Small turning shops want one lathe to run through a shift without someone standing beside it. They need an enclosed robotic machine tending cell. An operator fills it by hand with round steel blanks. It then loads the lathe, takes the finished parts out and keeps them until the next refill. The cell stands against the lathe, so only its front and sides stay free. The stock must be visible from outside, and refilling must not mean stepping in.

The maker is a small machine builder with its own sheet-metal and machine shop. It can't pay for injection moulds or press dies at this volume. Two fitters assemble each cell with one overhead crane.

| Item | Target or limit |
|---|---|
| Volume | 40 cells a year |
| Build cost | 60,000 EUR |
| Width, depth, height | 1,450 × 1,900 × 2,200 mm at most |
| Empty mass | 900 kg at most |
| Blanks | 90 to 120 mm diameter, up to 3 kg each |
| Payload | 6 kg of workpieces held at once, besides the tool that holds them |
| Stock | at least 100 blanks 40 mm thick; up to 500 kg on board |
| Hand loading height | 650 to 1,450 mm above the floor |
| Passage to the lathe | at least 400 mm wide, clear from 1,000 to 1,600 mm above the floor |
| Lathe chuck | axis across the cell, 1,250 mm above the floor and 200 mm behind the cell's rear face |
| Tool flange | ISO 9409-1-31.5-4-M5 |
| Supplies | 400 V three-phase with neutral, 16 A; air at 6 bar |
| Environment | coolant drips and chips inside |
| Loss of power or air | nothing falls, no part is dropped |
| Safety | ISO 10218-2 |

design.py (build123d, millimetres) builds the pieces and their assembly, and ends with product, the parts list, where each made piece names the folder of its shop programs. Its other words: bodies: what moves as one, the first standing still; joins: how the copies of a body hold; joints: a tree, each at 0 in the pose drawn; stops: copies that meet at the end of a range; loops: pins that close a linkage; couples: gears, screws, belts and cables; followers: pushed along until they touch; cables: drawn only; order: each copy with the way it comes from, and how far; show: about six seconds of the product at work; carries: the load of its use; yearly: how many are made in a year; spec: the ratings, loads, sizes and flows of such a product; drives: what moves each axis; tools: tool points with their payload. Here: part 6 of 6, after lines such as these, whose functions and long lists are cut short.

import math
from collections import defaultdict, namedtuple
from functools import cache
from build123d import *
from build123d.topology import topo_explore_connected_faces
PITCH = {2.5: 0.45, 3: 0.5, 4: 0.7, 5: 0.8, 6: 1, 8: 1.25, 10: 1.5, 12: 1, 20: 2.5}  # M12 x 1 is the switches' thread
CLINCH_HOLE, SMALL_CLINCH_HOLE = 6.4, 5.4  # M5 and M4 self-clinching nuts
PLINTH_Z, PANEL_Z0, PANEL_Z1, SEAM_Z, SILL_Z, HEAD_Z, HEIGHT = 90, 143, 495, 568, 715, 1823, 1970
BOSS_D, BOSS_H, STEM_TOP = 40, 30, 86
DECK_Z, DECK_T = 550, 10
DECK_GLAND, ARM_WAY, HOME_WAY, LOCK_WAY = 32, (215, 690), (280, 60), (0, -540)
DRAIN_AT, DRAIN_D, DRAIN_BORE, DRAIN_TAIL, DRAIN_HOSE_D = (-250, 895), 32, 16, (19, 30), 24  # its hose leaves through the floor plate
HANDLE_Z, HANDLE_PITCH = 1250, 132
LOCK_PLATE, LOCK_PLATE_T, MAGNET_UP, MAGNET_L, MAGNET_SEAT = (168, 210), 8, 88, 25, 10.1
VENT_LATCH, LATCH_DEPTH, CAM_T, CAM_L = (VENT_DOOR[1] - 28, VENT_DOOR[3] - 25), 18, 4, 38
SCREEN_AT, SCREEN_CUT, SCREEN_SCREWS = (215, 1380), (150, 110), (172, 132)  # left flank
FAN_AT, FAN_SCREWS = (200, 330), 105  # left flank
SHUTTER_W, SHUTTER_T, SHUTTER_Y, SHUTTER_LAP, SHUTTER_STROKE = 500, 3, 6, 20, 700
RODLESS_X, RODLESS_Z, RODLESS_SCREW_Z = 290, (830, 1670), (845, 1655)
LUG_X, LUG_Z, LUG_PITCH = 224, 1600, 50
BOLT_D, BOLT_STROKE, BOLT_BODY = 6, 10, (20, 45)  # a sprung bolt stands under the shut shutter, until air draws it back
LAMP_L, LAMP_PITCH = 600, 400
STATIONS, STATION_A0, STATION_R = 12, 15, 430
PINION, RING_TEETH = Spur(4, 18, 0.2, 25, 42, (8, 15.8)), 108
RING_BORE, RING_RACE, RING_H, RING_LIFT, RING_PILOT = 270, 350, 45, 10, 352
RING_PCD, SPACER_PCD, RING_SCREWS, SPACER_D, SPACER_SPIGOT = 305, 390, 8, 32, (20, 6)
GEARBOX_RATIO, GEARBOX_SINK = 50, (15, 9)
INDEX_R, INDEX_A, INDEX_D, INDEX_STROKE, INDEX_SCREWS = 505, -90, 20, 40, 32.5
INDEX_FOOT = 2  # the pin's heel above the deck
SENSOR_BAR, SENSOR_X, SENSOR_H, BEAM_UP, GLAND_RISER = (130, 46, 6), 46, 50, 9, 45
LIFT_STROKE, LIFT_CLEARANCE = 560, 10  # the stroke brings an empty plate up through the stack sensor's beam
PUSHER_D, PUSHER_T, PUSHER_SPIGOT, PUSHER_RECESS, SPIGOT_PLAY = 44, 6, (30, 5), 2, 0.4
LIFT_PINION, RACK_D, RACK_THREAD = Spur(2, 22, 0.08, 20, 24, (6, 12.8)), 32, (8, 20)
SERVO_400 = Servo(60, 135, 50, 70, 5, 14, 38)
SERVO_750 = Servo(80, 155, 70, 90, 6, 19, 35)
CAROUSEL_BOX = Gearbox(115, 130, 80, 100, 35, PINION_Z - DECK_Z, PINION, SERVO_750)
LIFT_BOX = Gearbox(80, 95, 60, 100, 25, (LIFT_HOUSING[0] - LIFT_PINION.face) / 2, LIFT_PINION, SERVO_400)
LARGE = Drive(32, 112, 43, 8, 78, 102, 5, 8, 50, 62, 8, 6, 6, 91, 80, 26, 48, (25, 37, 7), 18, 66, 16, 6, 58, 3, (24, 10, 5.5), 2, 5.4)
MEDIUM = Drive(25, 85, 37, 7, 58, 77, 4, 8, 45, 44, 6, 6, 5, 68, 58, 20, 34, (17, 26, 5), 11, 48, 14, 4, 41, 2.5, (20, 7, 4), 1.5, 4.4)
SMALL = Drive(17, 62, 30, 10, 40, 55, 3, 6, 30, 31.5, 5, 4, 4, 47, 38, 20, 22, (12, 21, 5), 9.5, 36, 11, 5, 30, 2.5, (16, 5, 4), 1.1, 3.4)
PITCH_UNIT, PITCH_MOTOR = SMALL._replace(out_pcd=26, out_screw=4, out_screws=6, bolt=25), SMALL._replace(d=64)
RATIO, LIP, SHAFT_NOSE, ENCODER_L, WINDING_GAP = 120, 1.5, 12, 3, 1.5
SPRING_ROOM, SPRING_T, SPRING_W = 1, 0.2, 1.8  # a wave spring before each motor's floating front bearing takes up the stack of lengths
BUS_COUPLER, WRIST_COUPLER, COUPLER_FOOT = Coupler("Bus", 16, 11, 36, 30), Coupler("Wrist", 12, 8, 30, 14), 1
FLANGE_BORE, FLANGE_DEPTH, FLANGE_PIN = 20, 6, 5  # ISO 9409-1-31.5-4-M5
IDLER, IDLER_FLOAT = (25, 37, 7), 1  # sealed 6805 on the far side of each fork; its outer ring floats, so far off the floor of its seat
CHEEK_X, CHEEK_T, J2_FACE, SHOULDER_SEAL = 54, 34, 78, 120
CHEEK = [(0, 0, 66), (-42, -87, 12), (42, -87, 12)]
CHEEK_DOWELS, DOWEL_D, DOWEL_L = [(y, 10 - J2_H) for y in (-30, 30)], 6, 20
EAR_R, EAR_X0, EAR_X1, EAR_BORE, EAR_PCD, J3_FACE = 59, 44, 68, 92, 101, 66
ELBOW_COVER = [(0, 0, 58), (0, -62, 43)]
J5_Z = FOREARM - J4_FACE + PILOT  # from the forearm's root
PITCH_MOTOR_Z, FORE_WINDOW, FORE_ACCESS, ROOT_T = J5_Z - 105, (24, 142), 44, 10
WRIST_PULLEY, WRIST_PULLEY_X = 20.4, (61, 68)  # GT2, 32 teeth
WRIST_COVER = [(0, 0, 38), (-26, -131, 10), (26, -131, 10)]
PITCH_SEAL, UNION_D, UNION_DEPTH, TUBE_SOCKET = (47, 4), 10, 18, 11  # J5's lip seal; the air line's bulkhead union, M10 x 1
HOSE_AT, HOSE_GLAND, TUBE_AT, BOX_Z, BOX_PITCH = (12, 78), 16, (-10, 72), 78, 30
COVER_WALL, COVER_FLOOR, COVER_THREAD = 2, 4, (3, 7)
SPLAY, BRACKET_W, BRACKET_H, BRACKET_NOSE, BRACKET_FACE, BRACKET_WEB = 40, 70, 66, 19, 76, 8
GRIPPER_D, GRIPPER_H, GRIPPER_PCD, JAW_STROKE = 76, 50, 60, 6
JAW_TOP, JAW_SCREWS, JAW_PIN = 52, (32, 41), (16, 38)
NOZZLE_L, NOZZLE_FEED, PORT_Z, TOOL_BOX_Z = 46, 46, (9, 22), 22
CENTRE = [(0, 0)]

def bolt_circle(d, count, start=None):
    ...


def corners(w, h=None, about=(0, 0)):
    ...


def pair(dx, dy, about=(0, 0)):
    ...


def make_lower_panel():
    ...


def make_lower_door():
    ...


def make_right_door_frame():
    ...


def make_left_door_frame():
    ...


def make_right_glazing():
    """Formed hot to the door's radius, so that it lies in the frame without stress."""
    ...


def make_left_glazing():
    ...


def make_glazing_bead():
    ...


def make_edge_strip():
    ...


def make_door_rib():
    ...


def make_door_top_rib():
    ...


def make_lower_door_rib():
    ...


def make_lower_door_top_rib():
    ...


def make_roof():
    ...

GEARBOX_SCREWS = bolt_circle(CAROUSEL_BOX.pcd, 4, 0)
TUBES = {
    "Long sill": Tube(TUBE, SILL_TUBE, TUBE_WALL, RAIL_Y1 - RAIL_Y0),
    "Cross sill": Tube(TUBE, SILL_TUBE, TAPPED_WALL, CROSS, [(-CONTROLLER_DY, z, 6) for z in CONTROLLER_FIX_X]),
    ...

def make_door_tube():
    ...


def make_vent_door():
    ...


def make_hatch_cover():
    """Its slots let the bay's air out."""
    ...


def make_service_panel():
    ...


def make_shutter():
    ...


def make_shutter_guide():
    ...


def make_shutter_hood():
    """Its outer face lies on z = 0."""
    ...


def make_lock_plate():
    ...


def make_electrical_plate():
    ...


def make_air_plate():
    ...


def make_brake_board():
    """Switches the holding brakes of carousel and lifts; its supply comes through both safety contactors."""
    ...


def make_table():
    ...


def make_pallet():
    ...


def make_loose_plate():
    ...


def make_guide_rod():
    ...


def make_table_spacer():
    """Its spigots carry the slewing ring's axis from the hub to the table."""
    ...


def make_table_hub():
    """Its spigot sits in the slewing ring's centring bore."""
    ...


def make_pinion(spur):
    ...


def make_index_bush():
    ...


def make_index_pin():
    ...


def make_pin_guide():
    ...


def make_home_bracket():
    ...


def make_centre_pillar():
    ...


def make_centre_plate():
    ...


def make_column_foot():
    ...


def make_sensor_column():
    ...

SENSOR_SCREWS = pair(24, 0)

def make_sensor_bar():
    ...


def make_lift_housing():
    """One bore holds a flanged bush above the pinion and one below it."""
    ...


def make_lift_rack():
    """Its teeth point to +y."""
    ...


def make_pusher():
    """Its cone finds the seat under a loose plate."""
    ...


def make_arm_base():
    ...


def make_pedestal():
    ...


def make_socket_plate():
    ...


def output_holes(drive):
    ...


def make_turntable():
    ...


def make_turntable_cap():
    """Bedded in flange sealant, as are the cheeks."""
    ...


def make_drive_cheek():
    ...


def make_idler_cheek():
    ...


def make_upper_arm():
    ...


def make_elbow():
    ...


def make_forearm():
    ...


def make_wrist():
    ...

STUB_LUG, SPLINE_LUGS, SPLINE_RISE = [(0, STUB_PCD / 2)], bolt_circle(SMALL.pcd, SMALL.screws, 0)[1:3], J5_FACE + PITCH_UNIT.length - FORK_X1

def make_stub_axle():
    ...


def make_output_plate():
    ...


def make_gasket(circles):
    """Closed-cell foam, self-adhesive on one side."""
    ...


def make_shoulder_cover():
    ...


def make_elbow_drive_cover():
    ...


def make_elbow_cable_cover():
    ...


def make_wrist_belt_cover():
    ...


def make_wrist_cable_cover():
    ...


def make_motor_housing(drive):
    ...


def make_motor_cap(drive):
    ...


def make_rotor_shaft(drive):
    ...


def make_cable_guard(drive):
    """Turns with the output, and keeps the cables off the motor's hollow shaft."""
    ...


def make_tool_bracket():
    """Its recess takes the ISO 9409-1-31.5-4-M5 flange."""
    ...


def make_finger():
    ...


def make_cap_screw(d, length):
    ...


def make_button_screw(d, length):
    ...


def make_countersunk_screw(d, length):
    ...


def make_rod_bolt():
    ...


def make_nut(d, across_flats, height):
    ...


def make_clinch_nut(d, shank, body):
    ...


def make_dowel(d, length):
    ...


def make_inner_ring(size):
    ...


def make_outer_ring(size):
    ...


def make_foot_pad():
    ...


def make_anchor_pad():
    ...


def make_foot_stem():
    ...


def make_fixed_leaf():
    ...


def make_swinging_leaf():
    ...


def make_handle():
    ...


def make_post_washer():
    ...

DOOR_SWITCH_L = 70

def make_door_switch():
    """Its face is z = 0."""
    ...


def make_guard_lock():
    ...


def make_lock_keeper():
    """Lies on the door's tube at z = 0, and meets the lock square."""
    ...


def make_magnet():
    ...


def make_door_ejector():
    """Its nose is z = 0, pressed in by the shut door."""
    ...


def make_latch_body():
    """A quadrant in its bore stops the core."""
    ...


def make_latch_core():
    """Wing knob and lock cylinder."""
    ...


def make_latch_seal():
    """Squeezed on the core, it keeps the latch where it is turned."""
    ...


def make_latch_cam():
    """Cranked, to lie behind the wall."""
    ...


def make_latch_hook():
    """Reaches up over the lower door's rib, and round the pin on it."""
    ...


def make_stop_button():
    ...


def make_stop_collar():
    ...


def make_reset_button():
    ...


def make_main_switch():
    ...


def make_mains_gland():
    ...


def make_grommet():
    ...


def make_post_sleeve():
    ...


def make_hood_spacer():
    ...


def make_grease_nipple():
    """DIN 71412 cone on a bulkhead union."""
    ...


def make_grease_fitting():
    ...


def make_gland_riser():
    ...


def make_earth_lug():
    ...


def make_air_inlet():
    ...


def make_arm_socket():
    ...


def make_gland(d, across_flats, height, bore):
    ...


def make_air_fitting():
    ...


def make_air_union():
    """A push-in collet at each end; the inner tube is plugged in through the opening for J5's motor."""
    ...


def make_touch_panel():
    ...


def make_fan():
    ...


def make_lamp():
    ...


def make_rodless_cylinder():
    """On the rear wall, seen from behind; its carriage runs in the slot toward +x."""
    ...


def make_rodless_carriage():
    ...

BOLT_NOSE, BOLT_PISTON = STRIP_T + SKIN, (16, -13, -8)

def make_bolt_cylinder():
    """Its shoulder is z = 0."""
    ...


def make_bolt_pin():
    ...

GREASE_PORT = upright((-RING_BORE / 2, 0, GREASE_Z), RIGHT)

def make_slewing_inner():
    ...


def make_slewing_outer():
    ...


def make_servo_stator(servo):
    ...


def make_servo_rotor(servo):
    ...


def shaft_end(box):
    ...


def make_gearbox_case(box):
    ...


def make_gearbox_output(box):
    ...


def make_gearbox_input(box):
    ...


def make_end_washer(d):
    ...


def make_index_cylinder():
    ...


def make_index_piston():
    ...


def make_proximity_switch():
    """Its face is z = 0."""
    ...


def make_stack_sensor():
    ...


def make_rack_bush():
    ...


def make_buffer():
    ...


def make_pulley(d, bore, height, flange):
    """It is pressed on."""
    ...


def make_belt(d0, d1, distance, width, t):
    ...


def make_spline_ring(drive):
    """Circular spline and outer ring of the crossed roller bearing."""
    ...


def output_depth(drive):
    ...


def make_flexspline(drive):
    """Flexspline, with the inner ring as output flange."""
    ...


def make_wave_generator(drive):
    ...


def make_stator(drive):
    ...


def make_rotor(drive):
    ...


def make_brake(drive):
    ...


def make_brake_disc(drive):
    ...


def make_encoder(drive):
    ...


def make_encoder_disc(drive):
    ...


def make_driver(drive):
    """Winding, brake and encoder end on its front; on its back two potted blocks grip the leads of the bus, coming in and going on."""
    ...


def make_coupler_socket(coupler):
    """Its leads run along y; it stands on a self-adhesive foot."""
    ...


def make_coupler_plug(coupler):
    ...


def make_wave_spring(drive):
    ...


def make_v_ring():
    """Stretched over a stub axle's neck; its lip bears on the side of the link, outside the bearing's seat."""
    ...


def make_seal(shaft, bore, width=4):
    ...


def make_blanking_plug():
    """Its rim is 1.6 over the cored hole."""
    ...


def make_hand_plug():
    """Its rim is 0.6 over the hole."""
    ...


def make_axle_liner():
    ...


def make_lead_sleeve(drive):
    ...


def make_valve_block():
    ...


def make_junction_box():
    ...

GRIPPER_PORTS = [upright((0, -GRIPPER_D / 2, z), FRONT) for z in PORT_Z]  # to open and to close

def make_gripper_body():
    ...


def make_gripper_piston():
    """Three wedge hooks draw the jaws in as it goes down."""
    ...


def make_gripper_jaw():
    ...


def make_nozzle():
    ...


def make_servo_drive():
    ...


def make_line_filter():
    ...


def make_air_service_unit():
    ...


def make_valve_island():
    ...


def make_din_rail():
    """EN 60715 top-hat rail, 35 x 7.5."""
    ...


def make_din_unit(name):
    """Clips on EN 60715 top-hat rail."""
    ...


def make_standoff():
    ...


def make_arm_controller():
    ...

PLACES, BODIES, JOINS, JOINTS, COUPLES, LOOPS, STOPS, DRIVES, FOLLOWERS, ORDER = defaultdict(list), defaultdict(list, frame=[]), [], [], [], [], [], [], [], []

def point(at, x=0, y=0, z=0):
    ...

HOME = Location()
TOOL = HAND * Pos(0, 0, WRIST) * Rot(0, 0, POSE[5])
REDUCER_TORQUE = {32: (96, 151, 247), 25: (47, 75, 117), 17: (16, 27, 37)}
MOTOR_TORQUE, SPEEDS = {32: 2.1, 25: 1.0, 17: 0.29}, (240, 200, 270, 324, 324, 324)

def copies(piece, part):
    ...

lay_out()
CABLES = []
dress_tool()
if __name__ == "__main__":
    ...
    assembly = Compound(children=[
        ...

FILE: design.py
        *copies("Grease fitting", make_grease_fitting()),  # Grease fitting
        *copies("Grease nipple", make_grease_nipple()),  # Grease nipple
        *copies("Foot pad", make_foot_pad()),  # Foot pad
        *copies("Foot stem", make_foot_stem()),  # Foot stem
        *copies("Anchor pad", make_anchor_pad()),  # Anchor pad
        *copies("Anchor stem", make_foot_stem()),  # Anchor stem
        *copies("Foot nut", make_nut(20, 30, 10)),  # Foot nut
        *copies("Door switch", make_door_switch()),  # Door switch
        *copies("Switch nut", make_nut(12, 18, 6)),  # Switch nut
        *copies("Magnet", make_magnet()),  # Magnet
        *copies("Door ejector", make_door_ejector()),  # Door ejector
        *copies("Centre pillar", make_centre_pillar()),  # Centre pillar
        *copies("Gearbox case", make_gearbox_case(CAROUSEL_BOX)),  # Gearbox case
        *copies("Gearbox output", make_gearbox_output(CAROUSEL_BOX)),  # Gearbox output
        *copies("Gearbox input", make_gearbox_input(CAROUSEL_BOX)),  # Gearbox input
        *copies("Carousel servo stator", make_servo_stator(SERVO_750)),  # Carousel servo stator
        *copies("Carousel servo rotor", make_servo_rotor(SERVO_750)),  # Carousel servo rotor
        *copies("Slewing ring inner", make_slewing_inner()),  # Slewing ring inner
        *copies("Slewing ring outer", make_slewing_outer()),  # Slewing ring outer
        *copies("Pinion", make_pinion(PINION)),  # Pinion
        *copies("End washer", make_end_washer(36)),  # End washer
        *copies("Index cylinder", make_index_cylinder()),  # Index cylinder
        *copies("Index piston", make_index_piston()),  # Index piston
        *copies("Pin guide", make_pin_guide()),  # Pin guide
        *copies("Index pin", make_index_pin()),  # Index pin
        *copies("Home bracket", make_home_bracket()),  # Home bracket
        *copies("Proximity switch", make_proximity_switch()),  # Proximity switch
        *copies("Sensor nut", make_nut(8, 13, 4)),  # Sensor nut
        *copies("Lift housing", make_lift_housing()),  # Lift housing
        *copies("Rack bush", make_rack_bush()),  # Rack bush
        *copies("Lift rack", make_lift_rack()),  # Lift rack
        *copies("Stop washer", make_end_washer(PUSHER_D)),  # Stop washer
        *copies("Lift gearbox case", make_gearbox_case(LIFT_BOX)),  # Lift gearbox case
        *copies("Lift gearbox output", make_gearbox_output(LIFT_BOX)),  # Lift gearbox output
        *copies("Lift gearbox input", make_gearbox_input(LIFT_BOX)),  # Lift gearbox input
        *copies("Lift pinion", make_pinion(LIFT_PINION)),  # Lift pinion
        *copies("Buffer", make_buffer()),  # Buffer
        *copies("Pusher", make_pusher()),  # Pusher
        *copies("Lift servo stator", make_servo_stator(SERVO_400)),  # Lift servo stator
        *copies("Lift servo rotor", make_servo_rotor(SERVO_400)),  # Lift servo rotor
        *copies("Table hub", make_table_hub()),  # Table hub
        *copies("Table spacer", make_table_spacer()),  # Table spacer
        *copies("Table", make_table()),  # Table
        *copies("Index bush", make_index_bush()),  # Index bush
        *copies("Pallet", make_pallet()),  # Pallet
        *copies("Rod bolt", make_rod_bolt()),  # Rod bolt
        *copies("Guide rod", make_guide_rod()),  # Guide rod
        *copies("Loose plate", make_loose_plate()),  # Loose plate
        *copies("Centre plate", make_centre_plate()),  # Centre plate
        *copies("Column foot", make_column_foot()),  # Column foot
        *copies("Sensor column", make_sensor_column()),  # Sensor column
        *copies("Sensor bar", make_sensor_bar()),  # Sensor bar
        *copies("Stack sensor", make_stack_sensor()),  # Stack sensor
        *copies("Gland riser", make_gland_riser()),  # Gland riser
        *copies("Gland", make_gland(12, 15, 22, 6.5)),  # Gland
        *copies("Pedestal", make_pedestal()),  # Pedestal
        *copies("Base dowel", make_dowel(8, 24)),  # Base dowel
        *copies("Arm base", make_arm_base()),  # Arm base
        *copies("Socket plate", make_socket_plate()),  # Socket plate
        *copies("Arm socket", make_arm_socket()),  # Arm socket
        *copies("Motor housing 32", make_motor_housing(LARGE)),  # Motor housing 32
        *copies("Stator 32", make_stator(LARGE)),  # Stator 32
        *copies("Rotor shaft 32", make_rotor_shaft(LARGE)),  # Rotor shaft 32
        *copies("Rotor 32", make_rotor(LARGE)),  # Rotor 32
        *copies("Motor bearing 32 inner", make_inner_ring(LARGE.bearing)),  # Motor bearing 32 inner
        *copies("Motor bearing 32 outer", make_outer_ring(LARGE.bearing)),  # Motor bearing 32 outer
        *copies("Motor cap 32", make_motor_cap(LARGE)),  # Motor cap 32
        *copies("Wave spring 32", make_wave_spring(LARGE)),  # Wave spring 32
        *copies("Lead sleeve 32", make_lead_sleeve(LARGE)),  # Lead sleeve 32
        *copies("Brake 32", make_brake(LARGE)),  # Brake 32
        *copies("Brake disc 32", make_brake_disc(LARGE)),  # Brake disc 32
        *copies("Encoder 32", make_encoder(LARGE)),  # Encoder 32
        *copies("Encoder disc 32", make_encoder_disc(LARGE)),  # Encoder disc 32
        *copies("Driver 32", make_driver(LARGE)),  # Driver 32
        *copies("Circular spline 32", make_spline_ring(LARGE)),  # Circular spline 32
        *copies("Flexspline 32", make_flexspline(LARGE)),  # Flexspline 32
        *copies("Wave generator 32", make_wave_generator(LARGE)),  # Wave generator 32
        *copies("Cable guard 32", make_cable_guard(LARGE)),  # Cable guard 32
        *copies("Turntable", make_turntable()),  # Turntable
        *copies("Turntable cap", make_turntable_cap()),  # Turntable cap
        *copies("Cap screw M3x8", make_cap_screw(3, 8)),  # Cap screw M3x8
        *copies("Cheek dowel", make_dowel(DOWEL_D, DOWEL_L)),  # Cheek dowel
        *copies("Drive cheek", make_drive_cheek()),  # Drive cheek
        *copies("Shoulder seal", make_seal(LARGE.d, SHOULDER_SEAL)),  # Shoulder seal
        *copies("Upper arm", make_upper_arm()),  # Upper arm
        *copies("Idler bearing inner", make_inner_ring(IDLER)),  # Idler bearing inner
        *copies("Idler bearing outer", make_outer_ring(IDLER)),  # Idler bearing outer
        *copies("Idler cheek", make_idler_cheek()),  # Idler cheek
        *copies("Stub axle", make_stub_axle()),  # Stub axle
        *copies("Axle liner", make_axle_liner()),  # Axle liner
        *copies("V-ring", make_v_ring()),  # V-ring
        *copies("Bus socket", make_coupler_socket(BUS_COUPLER)),  # Bus socket
        *copies("Bus plug", make_coupler_plug(BUS_COUPLER)),  # Bus plug
        *copies("Wrist socket", make_coupler_socket(WRIST_COUPLER)),  # Wrist socket
        *copies("Wrist plug", make_coupler_plug(WRIST_COUPLER)),  # Wrist plug
        *copies("Shoulder gasket", make_gasket(CHEEK)),  # Shoulder gasket
        *copies("Elbow gasket", make_gasket(ELBOW_COVER)),  # Elbow gasket
        *copies("Wrist gasket", make_gasket(WRIST_COVER)),  # Wrist gasket
        *copies("Hand hole plug", make_hand_plug()),  # Hand hole plug
        *copies("Shoulder cover", make_shoulder_cover()),  # Shoulder cover
        *copies("Elbow", make_elbow()),  # Elbow
        *copies("Motor housing 25", make_motor_housing(MEDIUM)),  # Motor housing 25
        *copies("Stator 25", make_stator(MEDIUM)),  # Stator 25
        *copies("Rotor shaft 25", make_rotor_shaft(MEDIUM)),  # Rotor shaft 25
        *copies("Rotor 25", make_rotor(MEDIUM)),  # Rotor 25
        *copies("Motor bearing 25 inner", make_inner_ring(MEDIUM.bearing)),  # Motor bearing 25 inner
        *copies("Motor bearing 25 outer", make_outer_ring(MEDIUM.bearing)),  # Motor bearing 25 outer
        *copies("Motor cap 25", make_motor_cap(MEDIUM)),  # Motor cap 25
        *copies("Wave spring 25", make_wave_spring(MEDIUM)),  # Wave spring 25
        *copies("Lead sleeve 25", make_lead_sleeve(MEDIUM)),  # Lead sleeve 25
        *copies("Brake 25", make_brake(MEDIUM)),  # Brake 25
        *copies("Brake disc 25", make_brake_disc(MEDIUM)),  # Brake disc 25
        *copies("Encoder 25", make_encoder(MEDIUM)),  # Encoder 25
        *copies("Encoder disc 25", make_encoder_disc(MEDIUM)),  # Encoder disc 25
        *copies("Driver 25", make_driver(MEDIUM)),  # Driver 25
        *copies("Circular spline 25", make_spline_ring(MEDIUM)),  # Circular spline 25
        *copies("Flexspline 25", make_flexspline(MEDIUM)),  # Flexspline 25
        *copies("Wave generator 25", make_wave_generator(MEDIUM)),  # Wave generator 25
        *copies("Elbow seal", make_seal(MEDIUM.d, EAR_BORE)),  # Elbow seal
        *copies("Output plate", make_output_plate()),  # Output plate
        *copies("Elbow drive cover", make_elbow_drive_cover()),  # Elbow drive cover
        *copies("Elbow cable cover", make_elbow_cable_cover()),  # Elbow cable cover
        *copies("Valve block", make_valve_block()),  # Valve block
        *copies("Motor housing 17", make_motor_housing(SMALL)),  # Motor housing 17
        *copies("Stator 17", make_stator(SMALL)),  # Stator 17
        *copies("Rotor shaft 17", make_rotor_shaft(SMALL)),  # Rotor shaft 17
        *copies("Rotor 17", make_rotor(SMALL)),  # Rotor 17
        *copies("Motor bearing 17 inner", make_inner_ring(SMALL.bearing)),  # Motor bearing 17 inner
        *copies("Motor bearing 17 outer", make_outer_ring(SMALL.bearing)),  # Motor bearing 17 outer
        *copies("Motor cap 17", make_motor_cap(SMALL)),  # Motor cap 17
        *copies("Wave spring 17", make_wave_spring(SMALL)),  # Wave spring 17
        *copies("Lead sleeve 17", make_lead_sleeve(SMALL)),  # Lead sleeve 17
        *copies("Brake 17", make_brake(SMALL)),  # Brake 17
        *copies("Brake disc 17", make_brake_disc(SMALL)),  # Brake disc 17
        *copies("Encoder 17", make_encoder(SMALL)),  # Encoder 17
        *copies("Encoder disc 17", make_encoder_disc(SMALL)),  # Encoder disc 17
        *copies("Driver 17", make_driver(SMALL)),  # Driver 17
        *copies("Circular spline 17", make_spline_ring(SMALL)),  # Circular spline 17
        *copies("Flexspline 17", make_flexspline(SMALL)),  # Flexspline 17
        *copies("Wave generator 17", make_wave_generator(SMALL)),  # Wave generator 17
        *copies("Cable guard 17", make_cable_guard(SMALL)),  # Cable guard 17
        *copies("Wrist seal", make_seal(SMALL.out_d, SMALL.d + 0.04)),  # Wrist seal
        *copies("Pitch seal", make_seal(SMALL.out_d, *PITCH_SEAL)),  # Pitch seal
        *copies("Air union", make_air_union()),  # Air union
        *copies("Forearm", make_forearm()),  # Forearm
        *copies("Blanking plug", make_blanking_plug()),  # Blanking plug
        *copies("Wrist", make_wrist()),  # Wrist
        *copies("Pitch circular spline", make_spline_ring(PITCH_UNIT)),  # Pitch circular spline
        *copies("Pitch flexspline", make_flexspline(PITCH_UNIT)),  # Pitch flexspline
        *copies("Pitch wave generator", make_wave_generator(PITCH_UNIT)),  # Pitch wave generator
        *copies("Pitch motor housing", make_motor_housing(PITCH_MOTOR)),  # Pitch motor housing
        *copies("Wrist pulley", make_pulley(WRIST_PULLEY, SMALL.bearing[0], WRIST_PULLEY_X[1] - WRIST_PULLEY_X[0], 0.4)),  # Wrist pulley
        *copies("Wrist belt", make_belt(WRIST_PULLEY, WRIST_PULLEY, J5_Z - PITCH_MOTOR_Z, 6, 1.3)),  # Wrist belt
        *copies("Wrist belt cover", make_wrist_belt_cover()),  # Wrist belt cover
        *copies("Wrist cable cover", make_wrist_cable_cover()),  # Wrist cable cover
        *copies("Hose gland", make_gland(HOSE_GLAND, 19, 25, 10)),  # Hose gland
        *copies("Air fitting", make_air_fitting()),  # Air fitting
        *copies("Junction box", make_junction_box()),  # Junction box
        *copies("Tool bracket", make_tool_bracket()),  # Tool bracket
        *copies("Flange dowel", make_dowel(FLANGE_PIN, 12)),  # Flange dowel
        *copies("Nozzle", make_nozzle()),  # Nozzle
        *copies("Gripper body", make_gripper_body()),  # Gripper body
        *copies("Gripper piston", make_gripper_piston()),  # Gripper piston
        *copies("Gripper jaw", make_gripper_jaw()),  # Gripper jaw
        *copies("Finger", make_finger()),  # Finger
        *copies("Grommet", make_grommet()),  # Grommet
        *copies("Fan", make_fan()),  # Fan
        *copies("Touch panel", make_touch_panel()),  # Touch panel
        *copies("Stop collar", make_stop_collar()),  # Stop collar
        *copies("Stop button", make_stop_button()),  # Stop button
        *copies("Button nut", make_nut(22, 27, 6)),  # Button nut
        *copies("Reset button", make_reset_button()),  # Reset button
        *copies("Main switch", make_main_switch()),  # Main switch
        *copies("Mains gland", make_mains_gland()),  # Mains gland
        *copies("Gland nut", make_nut(20, 24, 6)),  # Gland nut
        *copies("Air inlet", make_air_inlet()),  # Air inlet
        *copies("Electrical plate", make_electrical_plate()),  # Electrical plate
        *copies("Standoff", make_standoff()),  # Standoff
        *copies("Small clinch nut", make_clinch_nut(4, SMALL_CLINCH_HOLE, 7.9)),  # Small clinch nut
        *copies("Brake board", make_brake_board()),  # Brake board
        *copies("Servo drive", make_servo_drive()),  # Servo drive
        *copies("Line filter", make_line_filter()),  # Line filter
        *copies("DIN rail", make_din_rail()),  # DIN rail
        *copies("Circuit breaker", make_din_unit("Circuit breaker")),  # Circuit breaker
        *copies("Supply breaker", make_din_unit("Supply breaker")),  # Supply breaker
        *copies("Drive breaker", make_din_unit("Drive breaker")),  # Drive breaker
        *copies("Electronic fuse", make_din_unit("Electronic fuse")),  # Electronic fuse
        *copies("Contactor", make_din_unit("Contactor")),  # Contactor
        *copies("Power supply", make_din_unit("Power supply")),  # Power supply
        *copies("Neutral block", make_din_unit("Neutral block")),  # Neutral block
        *copies("Terminal block", make_din_unit("Terminal block")),  # Terminal block
        *copies("PLC", make_din_unit("PLC")),  # PLC
        *copies("Safety relay", make_din_unit("Safety relay")),  # Safety relay
        *copies("Earth lug", make_earth_lug()),  # Earth lug
        *copies("Air plate", make_air_plate()),  # Air plate
        *copies("Air service unit", make_air_service_unit()),  # Air service unit
        *copies("Valve island", make_valve_island()),  # Valve island
        *copies("Arm controller", make_arm_controller()),  # Arm controller
        *copies("Post sleeve", make_post_sleeve()),  # Post sleeve
        *copies("Lock plate", make_lock_plate()),  # Lock plate
        *copies("Guard lock", make_guard_lock()),  # Guard lock
        *copies("Post washer", make_post_washer()),  # Post washer
        *copies("Right door frame", make_right_door_frame()),  # Right door frame
        *copies("Door tube", make_door_tube()),  # Door tube
        *copies("Door rib", make_door_rib()),  # Door rib
        *copies("Door top rib", make_door_top_rib()),  # Door top rib
        *copies("Right glazing", make_right_glazing()),  # Right glazing
        *copies("Glazing bead", make_glazing_bead()),  # Glazing bead
        *copies("Glazing screw", make_button_screw(4, 12)),  # Glazing screw
        *copies("Edge strip", make_edge_strip()),  # Edge strip
        *copies("Handle", make_handle()),  # Handle
        *copies("Lock keeper", make_lock_keeper()),  # Lock keeper
        *copies("Fixed leaf", make_fixed_leaf()),  # Fixed leaf
        *copies("Swinging leaf", make_swinging_leaf()),  # Swinging leaf
        *copies("Left door frame", make_left_door_frame()),  # Left door frame
        *copies("Left glazing", make_left_glazing()),  # Left glazing
        *copies("Lower panel", make_lower_panel()),  # Lower panel
        *copies("Lower door", make_lower_door()),  # Lower door
        *copies("Lower door rib", make_lower_door_rib()),  # Lower door rib

        *copies("Lower door top rib", make_lower_door_top_rib()),  # Lower door top rib
        *copies("Vent door", make_vent_door()),  # Vent door
        *copies("Latch body", make_latch_body()),  # Latch body
        *copies("Latch core", make_latch_core()),  # Latch core
        *copies("Latch seal", make_latch_seal()),  # Latch seal
        *copies("Latch cam", make_latch_cam()),  # Latch cam
        *copies("Latch hook", make_latch_hook()),  # Latch hook
        *copies("Hatch cover", make_hatch_cover()),  # Hatch cover
        *copies("Service panel", make_service_panel()),  # Service panel
        *copies("Bolt cylinder", make_bolt_cylinder()),  # Bolt cylinder
        *copies("Bolt pin", make_bolt_pin()),  # Bolt pin
        *copies("Rodless cylinder", make_rodless_cylinder()),  # Rodless cylinder
        *copies("Rodless carriage", make_rodless_carriage()),  # Rodless carriage
        *copies("Shutter", make_shutter()),  # Shutter
        *copies("Shutter guide", make_shutter_guide()),  # Shutter guide
        *copies("Hood spacer", make_hood_spacer()),  # Hood spacer
        *copies("Shutter hood", make_shutter_hood()),  # Shutter hood
        *copies("Roof", make_roof()),  # Roof
        *copies("Lamp", make_lamp()),  # Lamp
        *copies("Button screw M4x6", make_button_screw(4, 6)),  # Button screw M4x6
        *copies("Button screw M4x12", make_button_screw(4, 12)),  # Button screw M4x12
        *copies("Button screw M5x8", make_button_screw(5, 8)),  # Button screw M5x8
        *copies("Button screw M5x10", make_button_screw(5, 10)),  # Button screw M5x10
        *copies("Button screw M5x20", make_button_screw(5, 20)),  # Button screw M5x20
        *copies("Button screw M5x50", make_button_screw(5, 50)),  # Button screw M5x50
        *copies("Button screw M6x55", make_button_screw(6, 55)),  # Button screw M6x55
        *copies("Button screw M8x20", make_button_screw(8, 20)),  # Button screw M8x20
        *copies("Button screw M8x30", make_button_screw(8, 30)),  # Button screw M8x30
        *copies("Cap screw M2.5x10", make_cap_screw(2.5, 10)),  # Cap screw M2.5x10
        *copies("Cap screw M2.5x25", make_cap_screw(2.5, 25)),  # Cap screw M2.5x25
        *copies("Cap screw M3x10", make_cap_screw(3, 10)),  # Cap screw M3x10
        *copies("Cap screw M3x12", make_cap_screw(3, 12)),  # Cap screw M3x12
        *copies("Cap screw M3x25", make_cap_screw(3, 25)),  # Cap screw M3x25
        *copies("Cap screw M3x30", make_cap_screw(3, 30)),  # Cap screw M3x30
        *copies("Cap screw M4x6", make_cap_screw(4, 6)),  # Cap screw M4x6
        *copies("Cap screw M4x8", make_cap_screw(4, 8)),  # Cap screw M4x8
        *copies("Cap screw M4x12", make_cap_screw(4, 12)),  # Cap screw M4x12
        *copies("Cap screw M4x16", make_cap_screw(4, 16)),  # Cap screw M4x16
        *copies("Cap screw M4x45", make_cap_screw(4, 45)),  # Cap screw M4x45
        *copies("Cap screw M5x12", make_cap_screw(5, 12)),  # Cap screw M5x12
        *copies("Cap screw M5x16", make_cap_screw(5, 16)),  # Cap screw M5x16
        *copies("Cap screw M5x20", make_cap_screw(5, 20)),  # Cap screw M5x20
        *copies("Cap screw M5x35", make_cap_screw(5, 35)),  # Cap screw M5x35
        *copies("Cap screw M5x45", make_cap_screw(5, 45)),  # Cap screw M5x45
        *copies("Cap screw M5x50", make_cap_screw(5, 50)),  # Cap screw M5x50
        *copies("Cap screw M6x8", make_cap_screw(6, 8)),  # Cap screw M6x8
        *copies("Cap screw M6x10", make_cap_screw(6, 10)),  # Cap screw M6x10
        *copies("Cap screw M6x16", make_cap_screw(6, 16)),  # Cap screw M6x16
        *copies("Cap screw M6x20", make_cap_screw(6, 20)),  # Cap screw M6x20
        *copies("Cap screw M6x50", make_cap_screw(6, 50)),  # Cap screw M6x50
        *copies("Cap screw M8x16", make_cap_screw(8, 16)),  # Cap screw M8x16
        *copies("Cap screw M8x20", make_cap_screw(8, 20)),  # Cap screw M8x20
        *copies("Cap screw M8x25", make_cap_screw(8, 25)),  # Cap screw M8x25
        *copies("Cap screw M8x35", make_cap_screw(8, 35)),  # Cap screw M8x35
        *copies("Cap screw M8x45", make_cap_screw(8, 45)),  # Cap screw M8x45
        *copies("Cap screw M10x25", make_cap_screw(10, 25)),  # Cap screw M10x25
        *copies("Cap screw M10x30", make_cap_screw(10, 30)),  # Cap screw M10x30
        *copies("Cap screw M10x60", make_cap_screw(10, 60)),  # Cap screw M10x60
        *copies("Cap screw M10x130", make_cap_screw(10, 130)),  # Cap screw M10x130
        *copies("Countersunk screw M5x10", make_countersunk_screw(5, 10)),  # Countersunk screw M5x10
        *copies("Countersunk screw M5x12", make_countersunk_screw(5, 12)),  # Countersunk screw M5x12
        *copies("Countersunk screw M8x25", make_countersunk_screw(8, 25)),  # Countersunk screw M8x25
    ])


def made(material, finish, *names):
    return {name: {"folder": name.lower().replace(" ", "_"), "material": material, "finish": finish} for name in names}


def bought(name, finish, grams=None, threads=(), **more):
    return {"bought": name, "finish": finish, **({"grams": grams} if grams else {}), **({"threads": list(threads)} if threads else {}), **more}


def thread(points, d, z0, z1, male=False, pitch=None, face=HOME):
    return [{"male": male, "d": d, "pitch": pitch or PITCH[d], "from": point(face, *p, z0), "to": point(face, *p, z1)} for p in points]


def arm(*angles):
    return {f"J{n}": a for n, a in enumerate(angles, 1)}


def bearings(name, designation):
    return {f"{name} {part}": {"bought": designation} for part in ("inner", "outer")}


def reducer(drive, names, grams):
    nominal, average, peak = REDUCER_TORQUE[drive.size]
    unit = (f"strain wave reducer size {drive.size}, {RATIO}:1, flat series, {drive.d} across, {nominal} Nm nominal, {average} Nm average, {peak} Nm peak, sealed, with crossed roller bearing"
            + " and input shaft" * (drive is PITCH_UNIT))
    threads = thread(output_holes(drive), drive.out_screw, drive.length, drive.length - output_depth(drive))
    lugs = thread(SPLINE_LUGS, COVER_THREAD[0], 0, COVER_THREAD[1]) * (drive is PITCH_UNIT)
    return {names[0]: bought(unit, "steel", round(0.5 * grams), lugs), names[1]: bought(unit, "steel", round(0.38 * grams), threads), names[2]: bought(unit, "steel", round(0.12 * grams))}


def coupler_parts(coupler, amps, grams):
    unit = f"keyed and latching hybrid plug pair, two {amps} A contacts and six signal contacts, crimped, on a self-adhesive foot"
    return {f"{coupler.name} {half}": bought(unit, "black plastic", grams) for half in ("socket", "plug")}


def gearbox(name, unit, box, grams, face_threads=()):
    motor_threads = thread(bolt_circle(box.servo.pcd, 4), box.servo.screw, -box.length, 15 - box.length)
    return {f"{name} case": bought(unit, "black paint", round(0.68 * grams), [*face_threads, *motor_threads]), f"{name} input": bought(unit, "steel", round(0.05 * grams)),
            f"{name} output": bought(unit, "steel", round(0.27 * grams), thread(CENTRE, 8, shaft_end(box), shaft_end(box) - 20))}


def cartridge_parts(drive, designation, amps, holding, reducer_grams, motor_grams, brake_grams):
    size = drive.size
    motor = f"frameless servo motor {drive.stator} x {drive.stack}, 48 V, {MOTOR_TORQUE[size]} Nm, potted winding"
    brake, encoder = f"spring-applied holding brake {drive.brake}, 24 V, {holding} Nm", f"multi-turn absolute encoder kit {drive.brake}, 5 V, read head board and code disc"
    return {**made("aluminium 6061-T6", "aluminium", f"Motor housing {size}", f"Motor cap {size}"), **made("alloy steel 42CrMo4", "steel", f"Rotor shaft {size}"),
            **reducer(drive, [f"{part} {size}" for part in ("Circular spline", "Flexspline", "Wave generator")], reducer_grams), **bearings(f"Motor bearing {size}", designation),
            f"Stator {size}": bought(motor, "copper", round(0.75 * motor_grams)), f"Rotor {size}": bought(motor, "steel", round(0.25 * motor_grams)),
            f"Brake {size}": bought(brake, "blackened steel", round(0.85 * brake_grams)), f"Brake disc {size}": bought(brake, "steel", round(0.15 * brake_grams)),
            f"Encoder {size}": bought(encoder, "green plastic", drive.size), f"Encoder disc {size}": bought(encoder, "steel", drive.size // 3),
            f"Driver {size}": bought(f"ring servo driver board {drive.brake}, 48 V, {amps} A, {2 * amps} A peak, safe torque off, safe brake output, 24 V inputs and outputs, bus leads soldered on"
                                     + ", 15 A electronic fuse in the outgoing bus" * (drive is MEDIUM), "green plastic", drive.brake - 20),
            f"Wave spring {size}": bought(f"wave spring washer for a {drive.bearing[1]} mm bearing, free height 2, 25 N at {SPRING_ROOM}", "blackened steel", round(0.008 * drive.bearing[1], 2), material="spring steel", flexible=True),
            f"Lead sleeve {size}": bought(f"silicone sleeve {drive.lead_hole} x 0.4 x 10", "white rubber", 0.1, material="silicone")}


GREY, WHITE, BLACK, ANODISED = "#d6d6d3 paint", "#f4f4f2 paint", "#101114 paint", "#101114 anodised"
STANDARDS = {"Cap screw": "ISO4762", "Button screw": "ISO7380", "Countersunk screw": "ISO10642"}
HINGE = "surface hinge 52 x 44, zinc alloy, with stop at 110 degrees"
FOOT, ANCHOR = "levelling foot M20, pad 85", "levelling foot M20, pad 85 with floor lug"
LATCH = "quarter-turn latch 22, double-D barrel, key-locked wing knob, with O-ring"
SLEWING = "four-point slewing ring 270 x 440, outer teeth m4 z108, sealed, with centring bore and grease port M8 x 1"
GEARBOX, LIFT_GEARBOX = (f"planetary gearbox {box.d}, {GEARBOX_RATIO}:1, sealed, with clamp hub" for box in (CAROUSEL_BOX, LIFT_BOX))
SERVO_L, SERVO_S = (f"AC servo motor {watts} W 230 V IP65, with 24 V brake and absolute encoder" for watts in (750, 400))
CYLINDER, RODLESS = "compact air cylinder 32 x 40 with two reed switches", "guided rodless air cylinder 16 x 700 with two reed switches"
BOLT = "pneumatic locking bolt M12 x 1, pin 6 x 10 stroke: single-acting air cylinder 16, pushed out by its spring"
GRIPPER = "three-jaw centric gripper 76: double-acting air cylinder with wedge hook, closing spring and two magnetic switches"

product = {
    "name": "Enclosed robotic machine tending cell",
    "yearly": 40,
    "pieces": {
        **made("mild steel S235", GREY, *TUBES, "Floor plate", "Deck", "Rib", "Sill plate", "Roof rim", "Backing strip", "Hinge strip", "Left hinge strip", "Catch tab", "Lock plate",
               "Lower door rib", "Lower door top rib", "Door stop", "Lower lock plate", "Ring pad", "Index pad", "Kerb", "Rack tube", "Sill cleat"),
        "Foot boss": {**made("mild steel S235", GREY, "Foot boss")["Foot boss"], "threads": thread(CENTRE, 20, 0, BOSS_H)},
        **made("steel DC01", GREY, "Plinth band", "Lower waist band", "Upper waist band", "Top band", "Left stile", "Right stile", "Left flank", "Right flank", "Rear wall",
               "Roof", "Lower panel", "Lower door", "Vent door", "Hatch cover", "Service panel", "Shutter hood"),
        **made("mild steel S235", BLACK, "Right door frame", "Left door frame", "Door tube", "Door rib", "Door top rib", "Pedestal"),
        **made("PC", "clear", "Right glazing", "Left glazing"),
        **made("aluminium 6063-T6", GREY, "Edge strip"),
        **made("aluminium 6063-T6", ANODISED, "Glazing bead"),
        **made("aluminium 5052-H32", "#8d8e90 paint", "Shutter"),
        **made("acetal (POM)", "black plastic", "Shutter guide"),
        **made("galvanised steel DX51D", "zinc steel", "Electrical plate", "Air plate", "Home bracket"),
        **made("FR4", "green plastic", "Brake board"),
        **made("aluminium 6061-T6", "aluminium", "Table", "Table spacer", "Table hub", "Lift housing", "Output plate", "Pitch motor housing"),
        **made("aluminium 7075-T6", ANODISED, "Pallet"),
        **made("aluminium 6061-T6", ANODISED, "Loose plate", "Centre pillar", "Centre plate", "Column foot", "Sensor column", "Sensor bar", "Socket plate", "Turntable", "Tool bracket"),
        **made("steel C45", "#101114 blackened steel", "Guide rod", "Finger", "Pin guide", "Pusher"),
        **made("alloy steel 42CrMo4", "steel", "Pinion", "Lift pinion", "Lift rack", "Stub axle"),
        **made("case-hardening steel 16MnCr5", "steel", "Index bush", "Index pin"),
        **made("stainless steel 304", "steel", "Cable guard 32", "Cable guard 17"),
        **made("aluminium A356", BLACK, "Arm base"),
        **made("aluminium A356", WHITE, "Upper arm", "Elbow", "Forearm"),
        **made("aluminium 6061-T6", WHITE, "Drive cheek", "Idler cheek", "Wrist"),
        **made("PA12", WHITE, "Shoulder cover", "Elbow drive cover", "Elbow cable cover", "Wrist belt cover", "Wrist cable cover"),
        **made("foam", "black rubber", "Shoulder gasket", "Elbow gasket", "Wrist gasket"),
        **made("aluminium 5052-H32", ANODISED, "Turntable cap"),
        **cartridge_parts(LARGE, "BEARING 6805", 25, 2, 2400, 560, 300),
        **cartridge_parts(MEDIUM, "BEARING 6803", 15, 0.9, 1200, 250, 140),
        **cartridge_parts(SMALL, "BEARING 6801", 6, 0.3, 480, 110, 60),
        **reducer(PITCH_UNIT, ["Pitch circular spline", "Pitch flexspline", "Pitch wave generator"], 520),
        **coupler_parts(BUS_COUPLER, 40, 6),
        **coupler_parts(WRIST_COUPLER, 20, 3),
        **bearings("Idler bearing", "BEARING 6805"),
        **{name: {"bought": STANDARDS[name.rpartition(" ")[0]] + " " + name.rpartition(" ")[2]} for name in PLACES if name.rpartition(" ")[0] in STANDARDS},
        "Rod bolt": {"bought": "ISO4017 M8x20"},
        "Glazing screw": {"bought": "ISO7380 M4x12", "finish": "#101114 blackened steel"},
        "Foot nut": {"bought": "ISO4035 M20"},
        "Switch nut": {"bought": "ISO4035 M12x1"},
        "Sensor nut": {"bought": "ISO4035 M8x1"},
        "Clinch nut": {"bought": "CLINCH M5"},
        "Small clinch nut": {"bought": "CLINCH M4"},
        "Standoff": {"bought": "STANDOFF M3x8"},
        "Base dowel": {"bought": "ISO2338 8x24"},
        "Cheek dowel": {"bought": "ISO2338 6x20"},
        "Flange dowel": {"bought": "ISO2338 5x12"},
        "Magnet": {"bought": f"MAGNET 10x{MAGNET_L}"},
        "Gland": {"bought": "GLAND M12", "finish": "black plastic"},
        "Hose gland": {"bought": "GLAND M16", "finish": "black plastic"},
        "Foot pad": bought(FOOT, "black rubber", 150),
        "Foot stem": bought(FOOT, "chrome", 420, thread(CENTRE, 20, 36, STEM_TOP, True)),
        "Anchor pad": bought(ANCHOR, "black paint", 420),
        "Anchor stem": bought(ANCHOR, "chrome", 420, thread(CENTRE, 20, 36, STEM_TOP, True)),
        "Deck gland": bought("cable gland M32 x 1.5, IP68, with multi-hole seal", "grey plastic", 35, thread(CENTRE, DECK_GLAND, 0, -8, True, 1.5)),
        "Drain nipple": bought("hose nipple M32 x 1.5 for 19 mm hose", "brass", 110, thread(CENTRE, DRAIN_D, 0, 1 - DECK_T, True, 1.5)),
        "Drain gland": bought("cable gland M32 x 1.5, for 18 to 25 mm", "grey plastic", 35, thread(CENTRE, DRAIN_D, 0, -8, True, 1.5)),
        "Drain strainer": bought("dome strainer 50, stainless, 2 mm slots", "steel", 30),
        "Grease fitting": bought("grease line fitting M8 x 1 for 6 mm tube", "brass", 12, thread(CENTRE, 8, 0, -7, True, 1)),
        "Grease nipple": bought("bulkhead grease nipple DIN 71412, M20 x 1.5, for 6 mm tube", "zinc steel", 70, thread(CENTRE, 20, 0, -22, True, 1.5)),
        "Gland riser": bought("gland extension M12 x 1.5, 45 long", "chrome", 50, thread(CENTRE, 12, 0, -SENSOR_BAR[2], True, 1.5) + thread(CENTRE, 12, GLAND_RISER, GLAND_RISER - 10, pitch=1.5)),
        "Latch body": bought(LATCH, "#5b5c5e paint", 30, thread(CENTRE, 22, 0, -LATCH_DEPTH, True, 1.5)),
        "Latch core": bought(LATCH, "#5b5c5e paint", 30, thread(CENTRE, 6, -LATCH_DEPTH - CAM_T, 11 - LATCH_DEPTH - CAM_T)),
        "Latch seal": bought(LATCH, "black rubber", 0.2, material="rubber NBR"),
        "Latch cam": bought("cranked cam for a quarter-turn latch, 8 square", "zinc steel", 22),
        "Latch hook": bought("cranked hook cam for a quarter-turn latch, 8 square", "zinc steel", 40),
        "Door ejector": bought("spring door ejector 10 x 45, stroke 15, 12 N", "steel", 18),
        "Fixed leaf": bought(HINGE, "#5b5c5e paint", 45),
        "Swinging leaf": bought(HINGE, "#5b5c5e paint", 35),
        "Handle": bought("loop handle 132, polyamide, M8 inserts", "black plastic", 115, thread(pair(0, HANDLE_PITCH), 8, 0, 16)),
        "Post washer": bought("square washer 6.6 x 22 x 3", GREY, 10),
        "Door switch": bought("inductive safety switch M12 x 1, flush, 24 V, 4 mm on all metals, two outputs", "steel", 45, thread(CENTRE, 12, 0, -DOOR_SWITCH_L, True)),
        "Guard lock": bought("coded magnetic guard lock 24 V 6 W, 500 N, two safety outputs", "black plastic", 300),
        "Lock keeper": bought("coded keeper plate for a magnetic guard lock", "blackened steel", 60),
        "Stop button": bought("emergency stop button 22 mm, two NC contacts", "#d8161c plastic", 55, thread(CENTRE, 22, 0, -42, True, 1.5)),
        "Stop collar": bought("yellow collar for an emergency stop button", "#f2c200 plastic", 8),
        "Reset button": bought("lit push button 22 mm, 24 V", "#d8161c plastic", 35, thread(CENTRE, 22, 0, -42, True, 1.5)),
        "Main switch": bought("lockable main switch, 3 poles and neutral, 400 V 25 A, centre fixing with locating lug", "#d8161c plastic", 180, thread(CENTRE, 22, 0, -70, True, 1.5)),
        "Button nut": bought("fixing nut M22 x 1.5", "black plastic", 3, thread(CENTRE, 22, 0, 6, pitch=1.5)),
        "Mains gland": bought("cable gland M20 x 1.5", "grey plastic", 12, thread(CENTRE, 20, 0, -12, True, 1.5)),
        "Grommet": bought("cable grommet for a 14 mm hole", "black rubber", 1, material="rubber"),
        "Cable bush": bought("snap bush for a 14 mm hole", "black plastic", 1, material="PA6"),
        "Hood spacer": bought("spacer sleeve 5.3 x 10 x 43", "zinc steel", 18),
        "Post sleeve": bought("spacer sleeve 6.4 x 10 x 43", "zinc steel", 16),
        "Earth lug": bought("earth ring terminal M6", "brass", 2),
        "Air inlet": bought("bulkhead union G1/4, M20 x 1.5", "brass", 50, thread(CENTRE, 20, 0, -22, True, 1.5)),
        "Gland nut": bought("lock nut M20 x 1.5", "brass", 8, thread(CENTRE, 20, 0, 6, pitch=1.5)),
        "Arm socket": bought("keyed circular socket M23, M20 x 1.5 mount", "steel", 70, thread(CENTRE, 20, 0, -10, True, 1.5)),
        "Air fitting": bought("push-in fitting M5 for 4 mm tube", "#e0782a plastic", 4, thread(CENTRE, 5, 0, -4, True)),
        "Air union": bought("push-in bulkhead union M10 x 1, for 4 mm tube at both ends", "chrome", 12, thread(CENTRE, UNION_D, 0, 3 - UNION_DEPTH, True, 1)),
        "Touch panel": bought("touch panel 7 inch, 24 V 8 W", "dark grey plastic", 600, thread(corners(*SCREEN_SCREWS), 4, 0, 8)),
        "Fan": bought("filter fan 120 mm, 24 V 6 W", "black plastic", 280, thread(corners(FAN_SCREWS), 4, 0, 38)),
        "Lamp": bought("sealed LED machine lamp 600 mm, 24 V 12 W", "white plastic", 480, thread(pair(LAMP_PITCH, 0), 5, 0, -12)),
        "Rodless cylinder": bought(RODLESS, "aluminium", 1200),
        "Rodless carriage": bought(RODLESS, "aluminium", 200, thread(pair(0, LUG_PITCH, (RODLESS_X - LUG_X, 0)), 5, SHUTTER_Y + SHUTTER_T, SHUTTER_Y + SHUTTER_T + 9)),
        "Bolt cylinder": bought(BOLT, "steel", 70, thread(CENTRE, 12, 0, BOLT_NOSE, True)),
        "Bolt pin": bought(BOLT, "steel", 14),
        "Slewing ring inner": bought(SLEWING, "steel", 13500, thread(CENTRE, 8, 0, -9, pitch=1, face=GREASE_PORT)),
        "Slewing ring outer": bought(SLEWING, "steel", 16500, thread(bolt_circle(SPACER_PCD, RING_SCREWS), 10, RING_LIFT + RING_H, RING_LIFT + RING_H - 24)),
        **gearbox("Gearbox", GEARBOX, CAROUSEL_BOX, 7700, thread(GEARBOX_SCREWS, 8, 0, -16)),
        **gearbox("Lift gearbox", LIFT_GEARBOX, LIFT_BOX, 2700),
        "Carousel servo stator": bought(SERVO_L, "black paint", 2700),
        "Carousel servo rotor": bought(SERVO_L, "steel", 800),
        "Lift servo stator": bought(SERVO_S, "black paint", 1400),
        "Lift servo rotor": bought(SERVO_S, "steel", 400),
        "End washer": bought("shaft end washer 8.4 x 36 x 3", "zinc steel", 22),
        "Stop washer": bought("shaft end washer 8.4 x 44 x 3", "zinc steel", 34),
        "Index cylinder": bought(CYLINDER, "aluminium", 330, thread(corners(INDEX_SCREWS), 6, 0, -14)),
        "Index piston": bought(CYLINDER, "steel", 90, thread(CENTRE, 8, DECK_T + INDEX_FOOT, DECK_T + INDEX_FOOT + 12, True)),
        "Proximity switch": bought("inductive proximity switch M8 x 1, flush, 24 V, 3 mm on all metals", "steel", 12, thread(CENTRE, 8, 0, -30, True, 1)),
        "Stack sensor": bought("laser distance sensor, 24 V", "#14283c plastic", 70, thread(SENSOR_SCREWS, 4, 0, 9)),
        "Rack bush": bought("flanged bronze bush 32 x 38 x 20, flange 44 x 3, with graphite plugs", "bronze", 65),
        "Buffer": bought("polyurethane buffer ring 34 x 44 x 5", "black rubber", 4, material="rubber"),
        "Wrist pulley": bought("toothed pulley GT2, 32 teeth", "aluminium", 5),
        "Wrist belt": bought("toothed belt GT2 274 x 6", "black rubber", 3, material="rubber"),
        "Shoulder seal": bought("lip seal 112 x 120 x 4", "black rubber", 8, material="rubber NBR"),
        "Elbow seal": bought("lip seal 85 x 92 x 4", "black rubber", 6, material="rubber NBR"),
        "Wrist seal": bought("lip seal 40 x 62 x 4", "black rubber", 8, material="rubber NBR"),
        "Pitch seal": bought("lip seal 40 x 47 x 4", "black rubber", 3, material="rubber NBR"),
        "V-ring": bought("V-ring seal 38", "black rubber", 2, material="rubber NBR"),
        "Blanking plug": bought("blanking plug 44", "white rubber", 10, material="rubber NBR"),
        "Axle liner": bought("plastic sleeve bush 16 x 18 x 25", "grey plastic", 2, material="PA6"),
        "Hand hole plug": bought("blanking plug 25", "white rubber", 2, material="rubber NBR"),
        "Valve block": bought("valve block, two 5/2 valves and one 3/2 valve, push-in ports, 24 V", "#14283c plastic", 220),
        "Junction box": bought("sensor junction box, four M8 sockets", "black plastic", 45),
        "Gripper body": bought(GRIPPER, ANODISED, 480, [hole for port in GRIPPER_PORTS for hole in thread(CENTRE, 5, 0, -6, face=port)]),
        "Gripper piston": bought(GRIPPER, "blackened steel", 90),
        "Gripper jaw": bought(GRIPPER, "blackened steel", 60, thread([(r, 0) for r in JAW_SCREWS], 4, JAW_TOP, JAW_TOP - 10)),
        "Nozzle": bought("blow-off nozzle M8", "brass", 16, thread(CENTRE, 8, 0, -8, True)),
        "Servo drive": bought("servo drive 750 W 230 V, 4 A, 13 A peak, safe torque off, 24 V logic supply", "dark grey plastic", 1500),
        "Line filter": bought("line filter 400 V 16 A, three phases and neutral", "steel", 800),
        "DIN rail": bought("top-hat rail 35 x 7.5 x 330", "zinc steel", 115),
        "Circuit breaker": bought("circuit breaker 3 poles and neutral 400 V 16 A, rail clip", "white plastic", 350),
        "Drive breaker": bought("circuit breaker 3 poles 400 V 6 A, rail clip", "white plastic", 350),
        "Supply breaker": bought("circuit breaker 1 pole 230 V 4 A, rail clip", "white plastic", 120),
        "Electronic fuse": bought("electronic fuse 24 V, eight channels of 1 to 4 A, rail clip", "grey plastic", 170),
        "Contactor": bought("safety contactor 400 V 18 A, 24 V coil, guided auxiliary contacts: one that makes and a mirror contact, rail clip", "grey plastic", 480),
        "Power supply": bought("power supply 24 V 10 A, rail clip", "aluminium", 900),
        "Neutral block": bought("neutral distribution block 400 V 32 A, seven ways, rail clip", "#79b8e8 plastic", 60),
        "Terminal block": bought("terminal block with earth terminals, rail clip", "grey plastic", 90),
        "PLC": bought("PLC 24 V, 24 inputs, 16 outputs, rail clip", "dark grey plastic", 450),
        "Safety relay": bought("safety controller 24 V, 16 two-channel inputs, 8 safe outputs with delay, contactor feedback and monitored reset, rail clip", "#f2c200 plastic", 420),
        "Air service unit": bought("lockable air valve and filter regulator G1/4 with pressure switch and dump valve", "grey plastic", 750),
        "Valve island": bought("valve island: two closed-centre 5/3 valves, two 3/2 valves, 24 V", "grey plastic", 480),
        "Arm controller": bought("six-axis robot controller 230 V 2 kVA: main board on its own 24 V supply, safety board, fused 48 V 30 A bus supply with brake chopper, fans", "light grey paint", 17000),
    },
    "bodies": dict(BODIES),
    "joins": JOINS,
    "joints": JOINTS,
    "stops": STOPS,
    "loops": LOOPS,
    "couples": COUPLES,
    "followers": FOLLOWERS,
    "drives": DRIVES,
    "tools": [{"on": "Tool bracket-1", "at": point(TOOL, z=BRACKET_H), "payload_kg": 6}],
    # Rails
    #   400 V 3~ with neutral and earth, 16 A: gland, main switch, circuit breaker and line filter for phases and neutral, then two safety contactors in series in the phases (10 and 9 mm cables, 1.5 mm2)
    #   neutral: from the filter to the neutral block (light blue, 2.5 mm2), and a core from there to each 230 V load: arm controller (2.5 mm2), three servo drives and power supply (1.5 mm2)
    #   230 V behind the contactors: the arm controller's bus supply, 9 A (8 mm, 1.5 mm2); through the 6 A drive breaker, a pole each, three servo drives, 4 A and 13 A peak (7 mm, 1 mm2)
    #   24 V 10 A ahead of the contactors: 4 A supply breaker (6 mm, 0.75 mm2), power supply, electronic fuse, terminal block. A channel each for PLC (2 A), its outputs (4 A), sensors (1 A),
    #     safety controller with locks (3 A), the drives' logic (2 A), the arm controller's main board with the joints' logic (4 A) and the brakes (2 A); so an open door or a stop reboots nothing
    #   24 V for the brakes of carousel and lifts: through a contact of each contactor to the brake board, so that they fall with the contactors whatever the PLC does
    #   48 V 30 A, protective extra-low voltage, from the arm controller (orange 11 mm) to the base's left socket; two cores run from driver to driver:
    #     4 mm2 and 40 A plugs to J1, J2 and J3, behind the controller's 30 A fuse (3.9 W/m at most; it limits the drivers to the bus's 30 A together);
    #     1.5 mm2 and 20 A plugs to J4, J5 and J6, behind the 15 A fuse on J3's driver (3 x 4.8 A rated, 2.6 W/m at most; it passes their 23 A peak for a second). No mains voltage enters the arm
    #   5 V for the encoders, from their own drive or driver
    #   earth: from the mains gland to a stud of its own on the frame; a second stud to the rail's earth terminals; to servo motors and arm controller by a core of their cables
    #   air 6 bar: inlet, service unit with dump valve, valve island. Its 5/3 valves hold shutter and index pin when the air is dumped;
    #     one 3/2 valve draws back the shutter's bolt, which without air stands under the shut blade and carries its 30 N;
    #     the other feeds the arm's valve block through J1 to J3, and that the two grippers and the nozzle; without air the grippers' springs keep hold
    # Users
    #   carousel and lift motors: servo drives 1 to 3 (orange 7 mm); their encoders: the same drives (green 6 mm); their brakes, 0.4 A: brake board (4 mm)
    #   J1 to J6 motors, brakes and encoders: the driver on each motor's back. One data lead of six cores (field bus, 24 V logic, safe stop) runs from the arm controller (green 9 mm)
    #     to the base's right socket, and beside the bus from driver to driver
    #   valve block: outputs of J4's driver; gripper switches: inputs of J5's driver, by the two junction boxes
    #   home, park, cylinder, pressure and stack sensors, the reset button's lamp, touch panel, fan, two lamps of 0.5 A, valve island and the lathe's signal socket: PLC
    #   safety controller's inputs, two channels each: three stop buttons, four guard locks, two door switches, the shutter's switch, the pendant's stop and enabling switch,
    #     and the lathe's stop and door by the second socket, which also takes the cell's stop to the lathe;
    #     the feedback loop through both contactors' mirror contacts (yellow 2 mm), and the reset button, which counts on its release and only while that loop is closed
    #   its outputs: first the stop channels of arm controller and drives, which brake under power; 0.5 s later safe torque off, both contactors and the dump valve.
    #     The guard locks release only at standstill with the shutter shut
    "cables": CABLES,
    "order": ORDER,
    "show": [
        {"move": {"index pin": INDEX_STROKE, "shutter bolt": BOLT_STROKE, "lift 1": 520, "lift 2": LIFT_STROKE, **arm(30, -14, 48, 0, 16, 180)}, "seconds": 1},  # over the raised stack of blanks
        {"move": {"blank gripper": JAW_STROKE, "shutter": SHUTTER_STROKE}, "seconds": 0.5},
        {"move": arm(-172, -15, 30, 0, 48, 0), "seconds": 0.8},
        {"move": arm(-172, 12, 68, 90, -22, 0), "seconds": 0.6},  # at the lathe's chuck
        {"move": {"part gripper": JAW_STROKE, "J6": 180, "blank gripper": 0}, "seconds": 0.6},
        {"move": arm(-172, -15, 30, 0, 48, 0), "seconds": 0.6},
        {"move": arm(-14, -14, 48, 0, 16, 0), "seconds": 0.8},  # over the stack of finished parts
        {"move": {"part gripper": 0, "shutter": 0, "index pin": 0, "lift 1": 0, "lift 2": 0, **arm(0, 0, 0, 0, 0, 0)}, "seconds": 0.8},
        {"move": {"carousel": 360 / STATIONS, "shutter bolt": 0}, "seconds": 0.7},
    ],
    "carries": [{"on": [f"Loose plate-{k + 1}" for k in range(STATIONS)], "newtons": 4900}],
    "spec": {"grams": 780000, "size": [1290, 1720, HEIGHT], "volts": 400, "watts": 4000,  # the mass is an estimate
             "flows": [{"of": "air", "bar": 6, "in": point(TOOL, -BRACKET_W / 2 - 10, 0, NOZZLE_FEED - 1), "out": point(TOOL, z=BRACKET_H + NOZZLE_L - 4), "bore": 2}],
             "work": [{"drive": "blank gripper", "by": "fluid", "out": "blank gripper jaw 1", "travel": JAW_STROKE, "newtons": 300, "rated": 1550}]},  # air and spring close it together
}
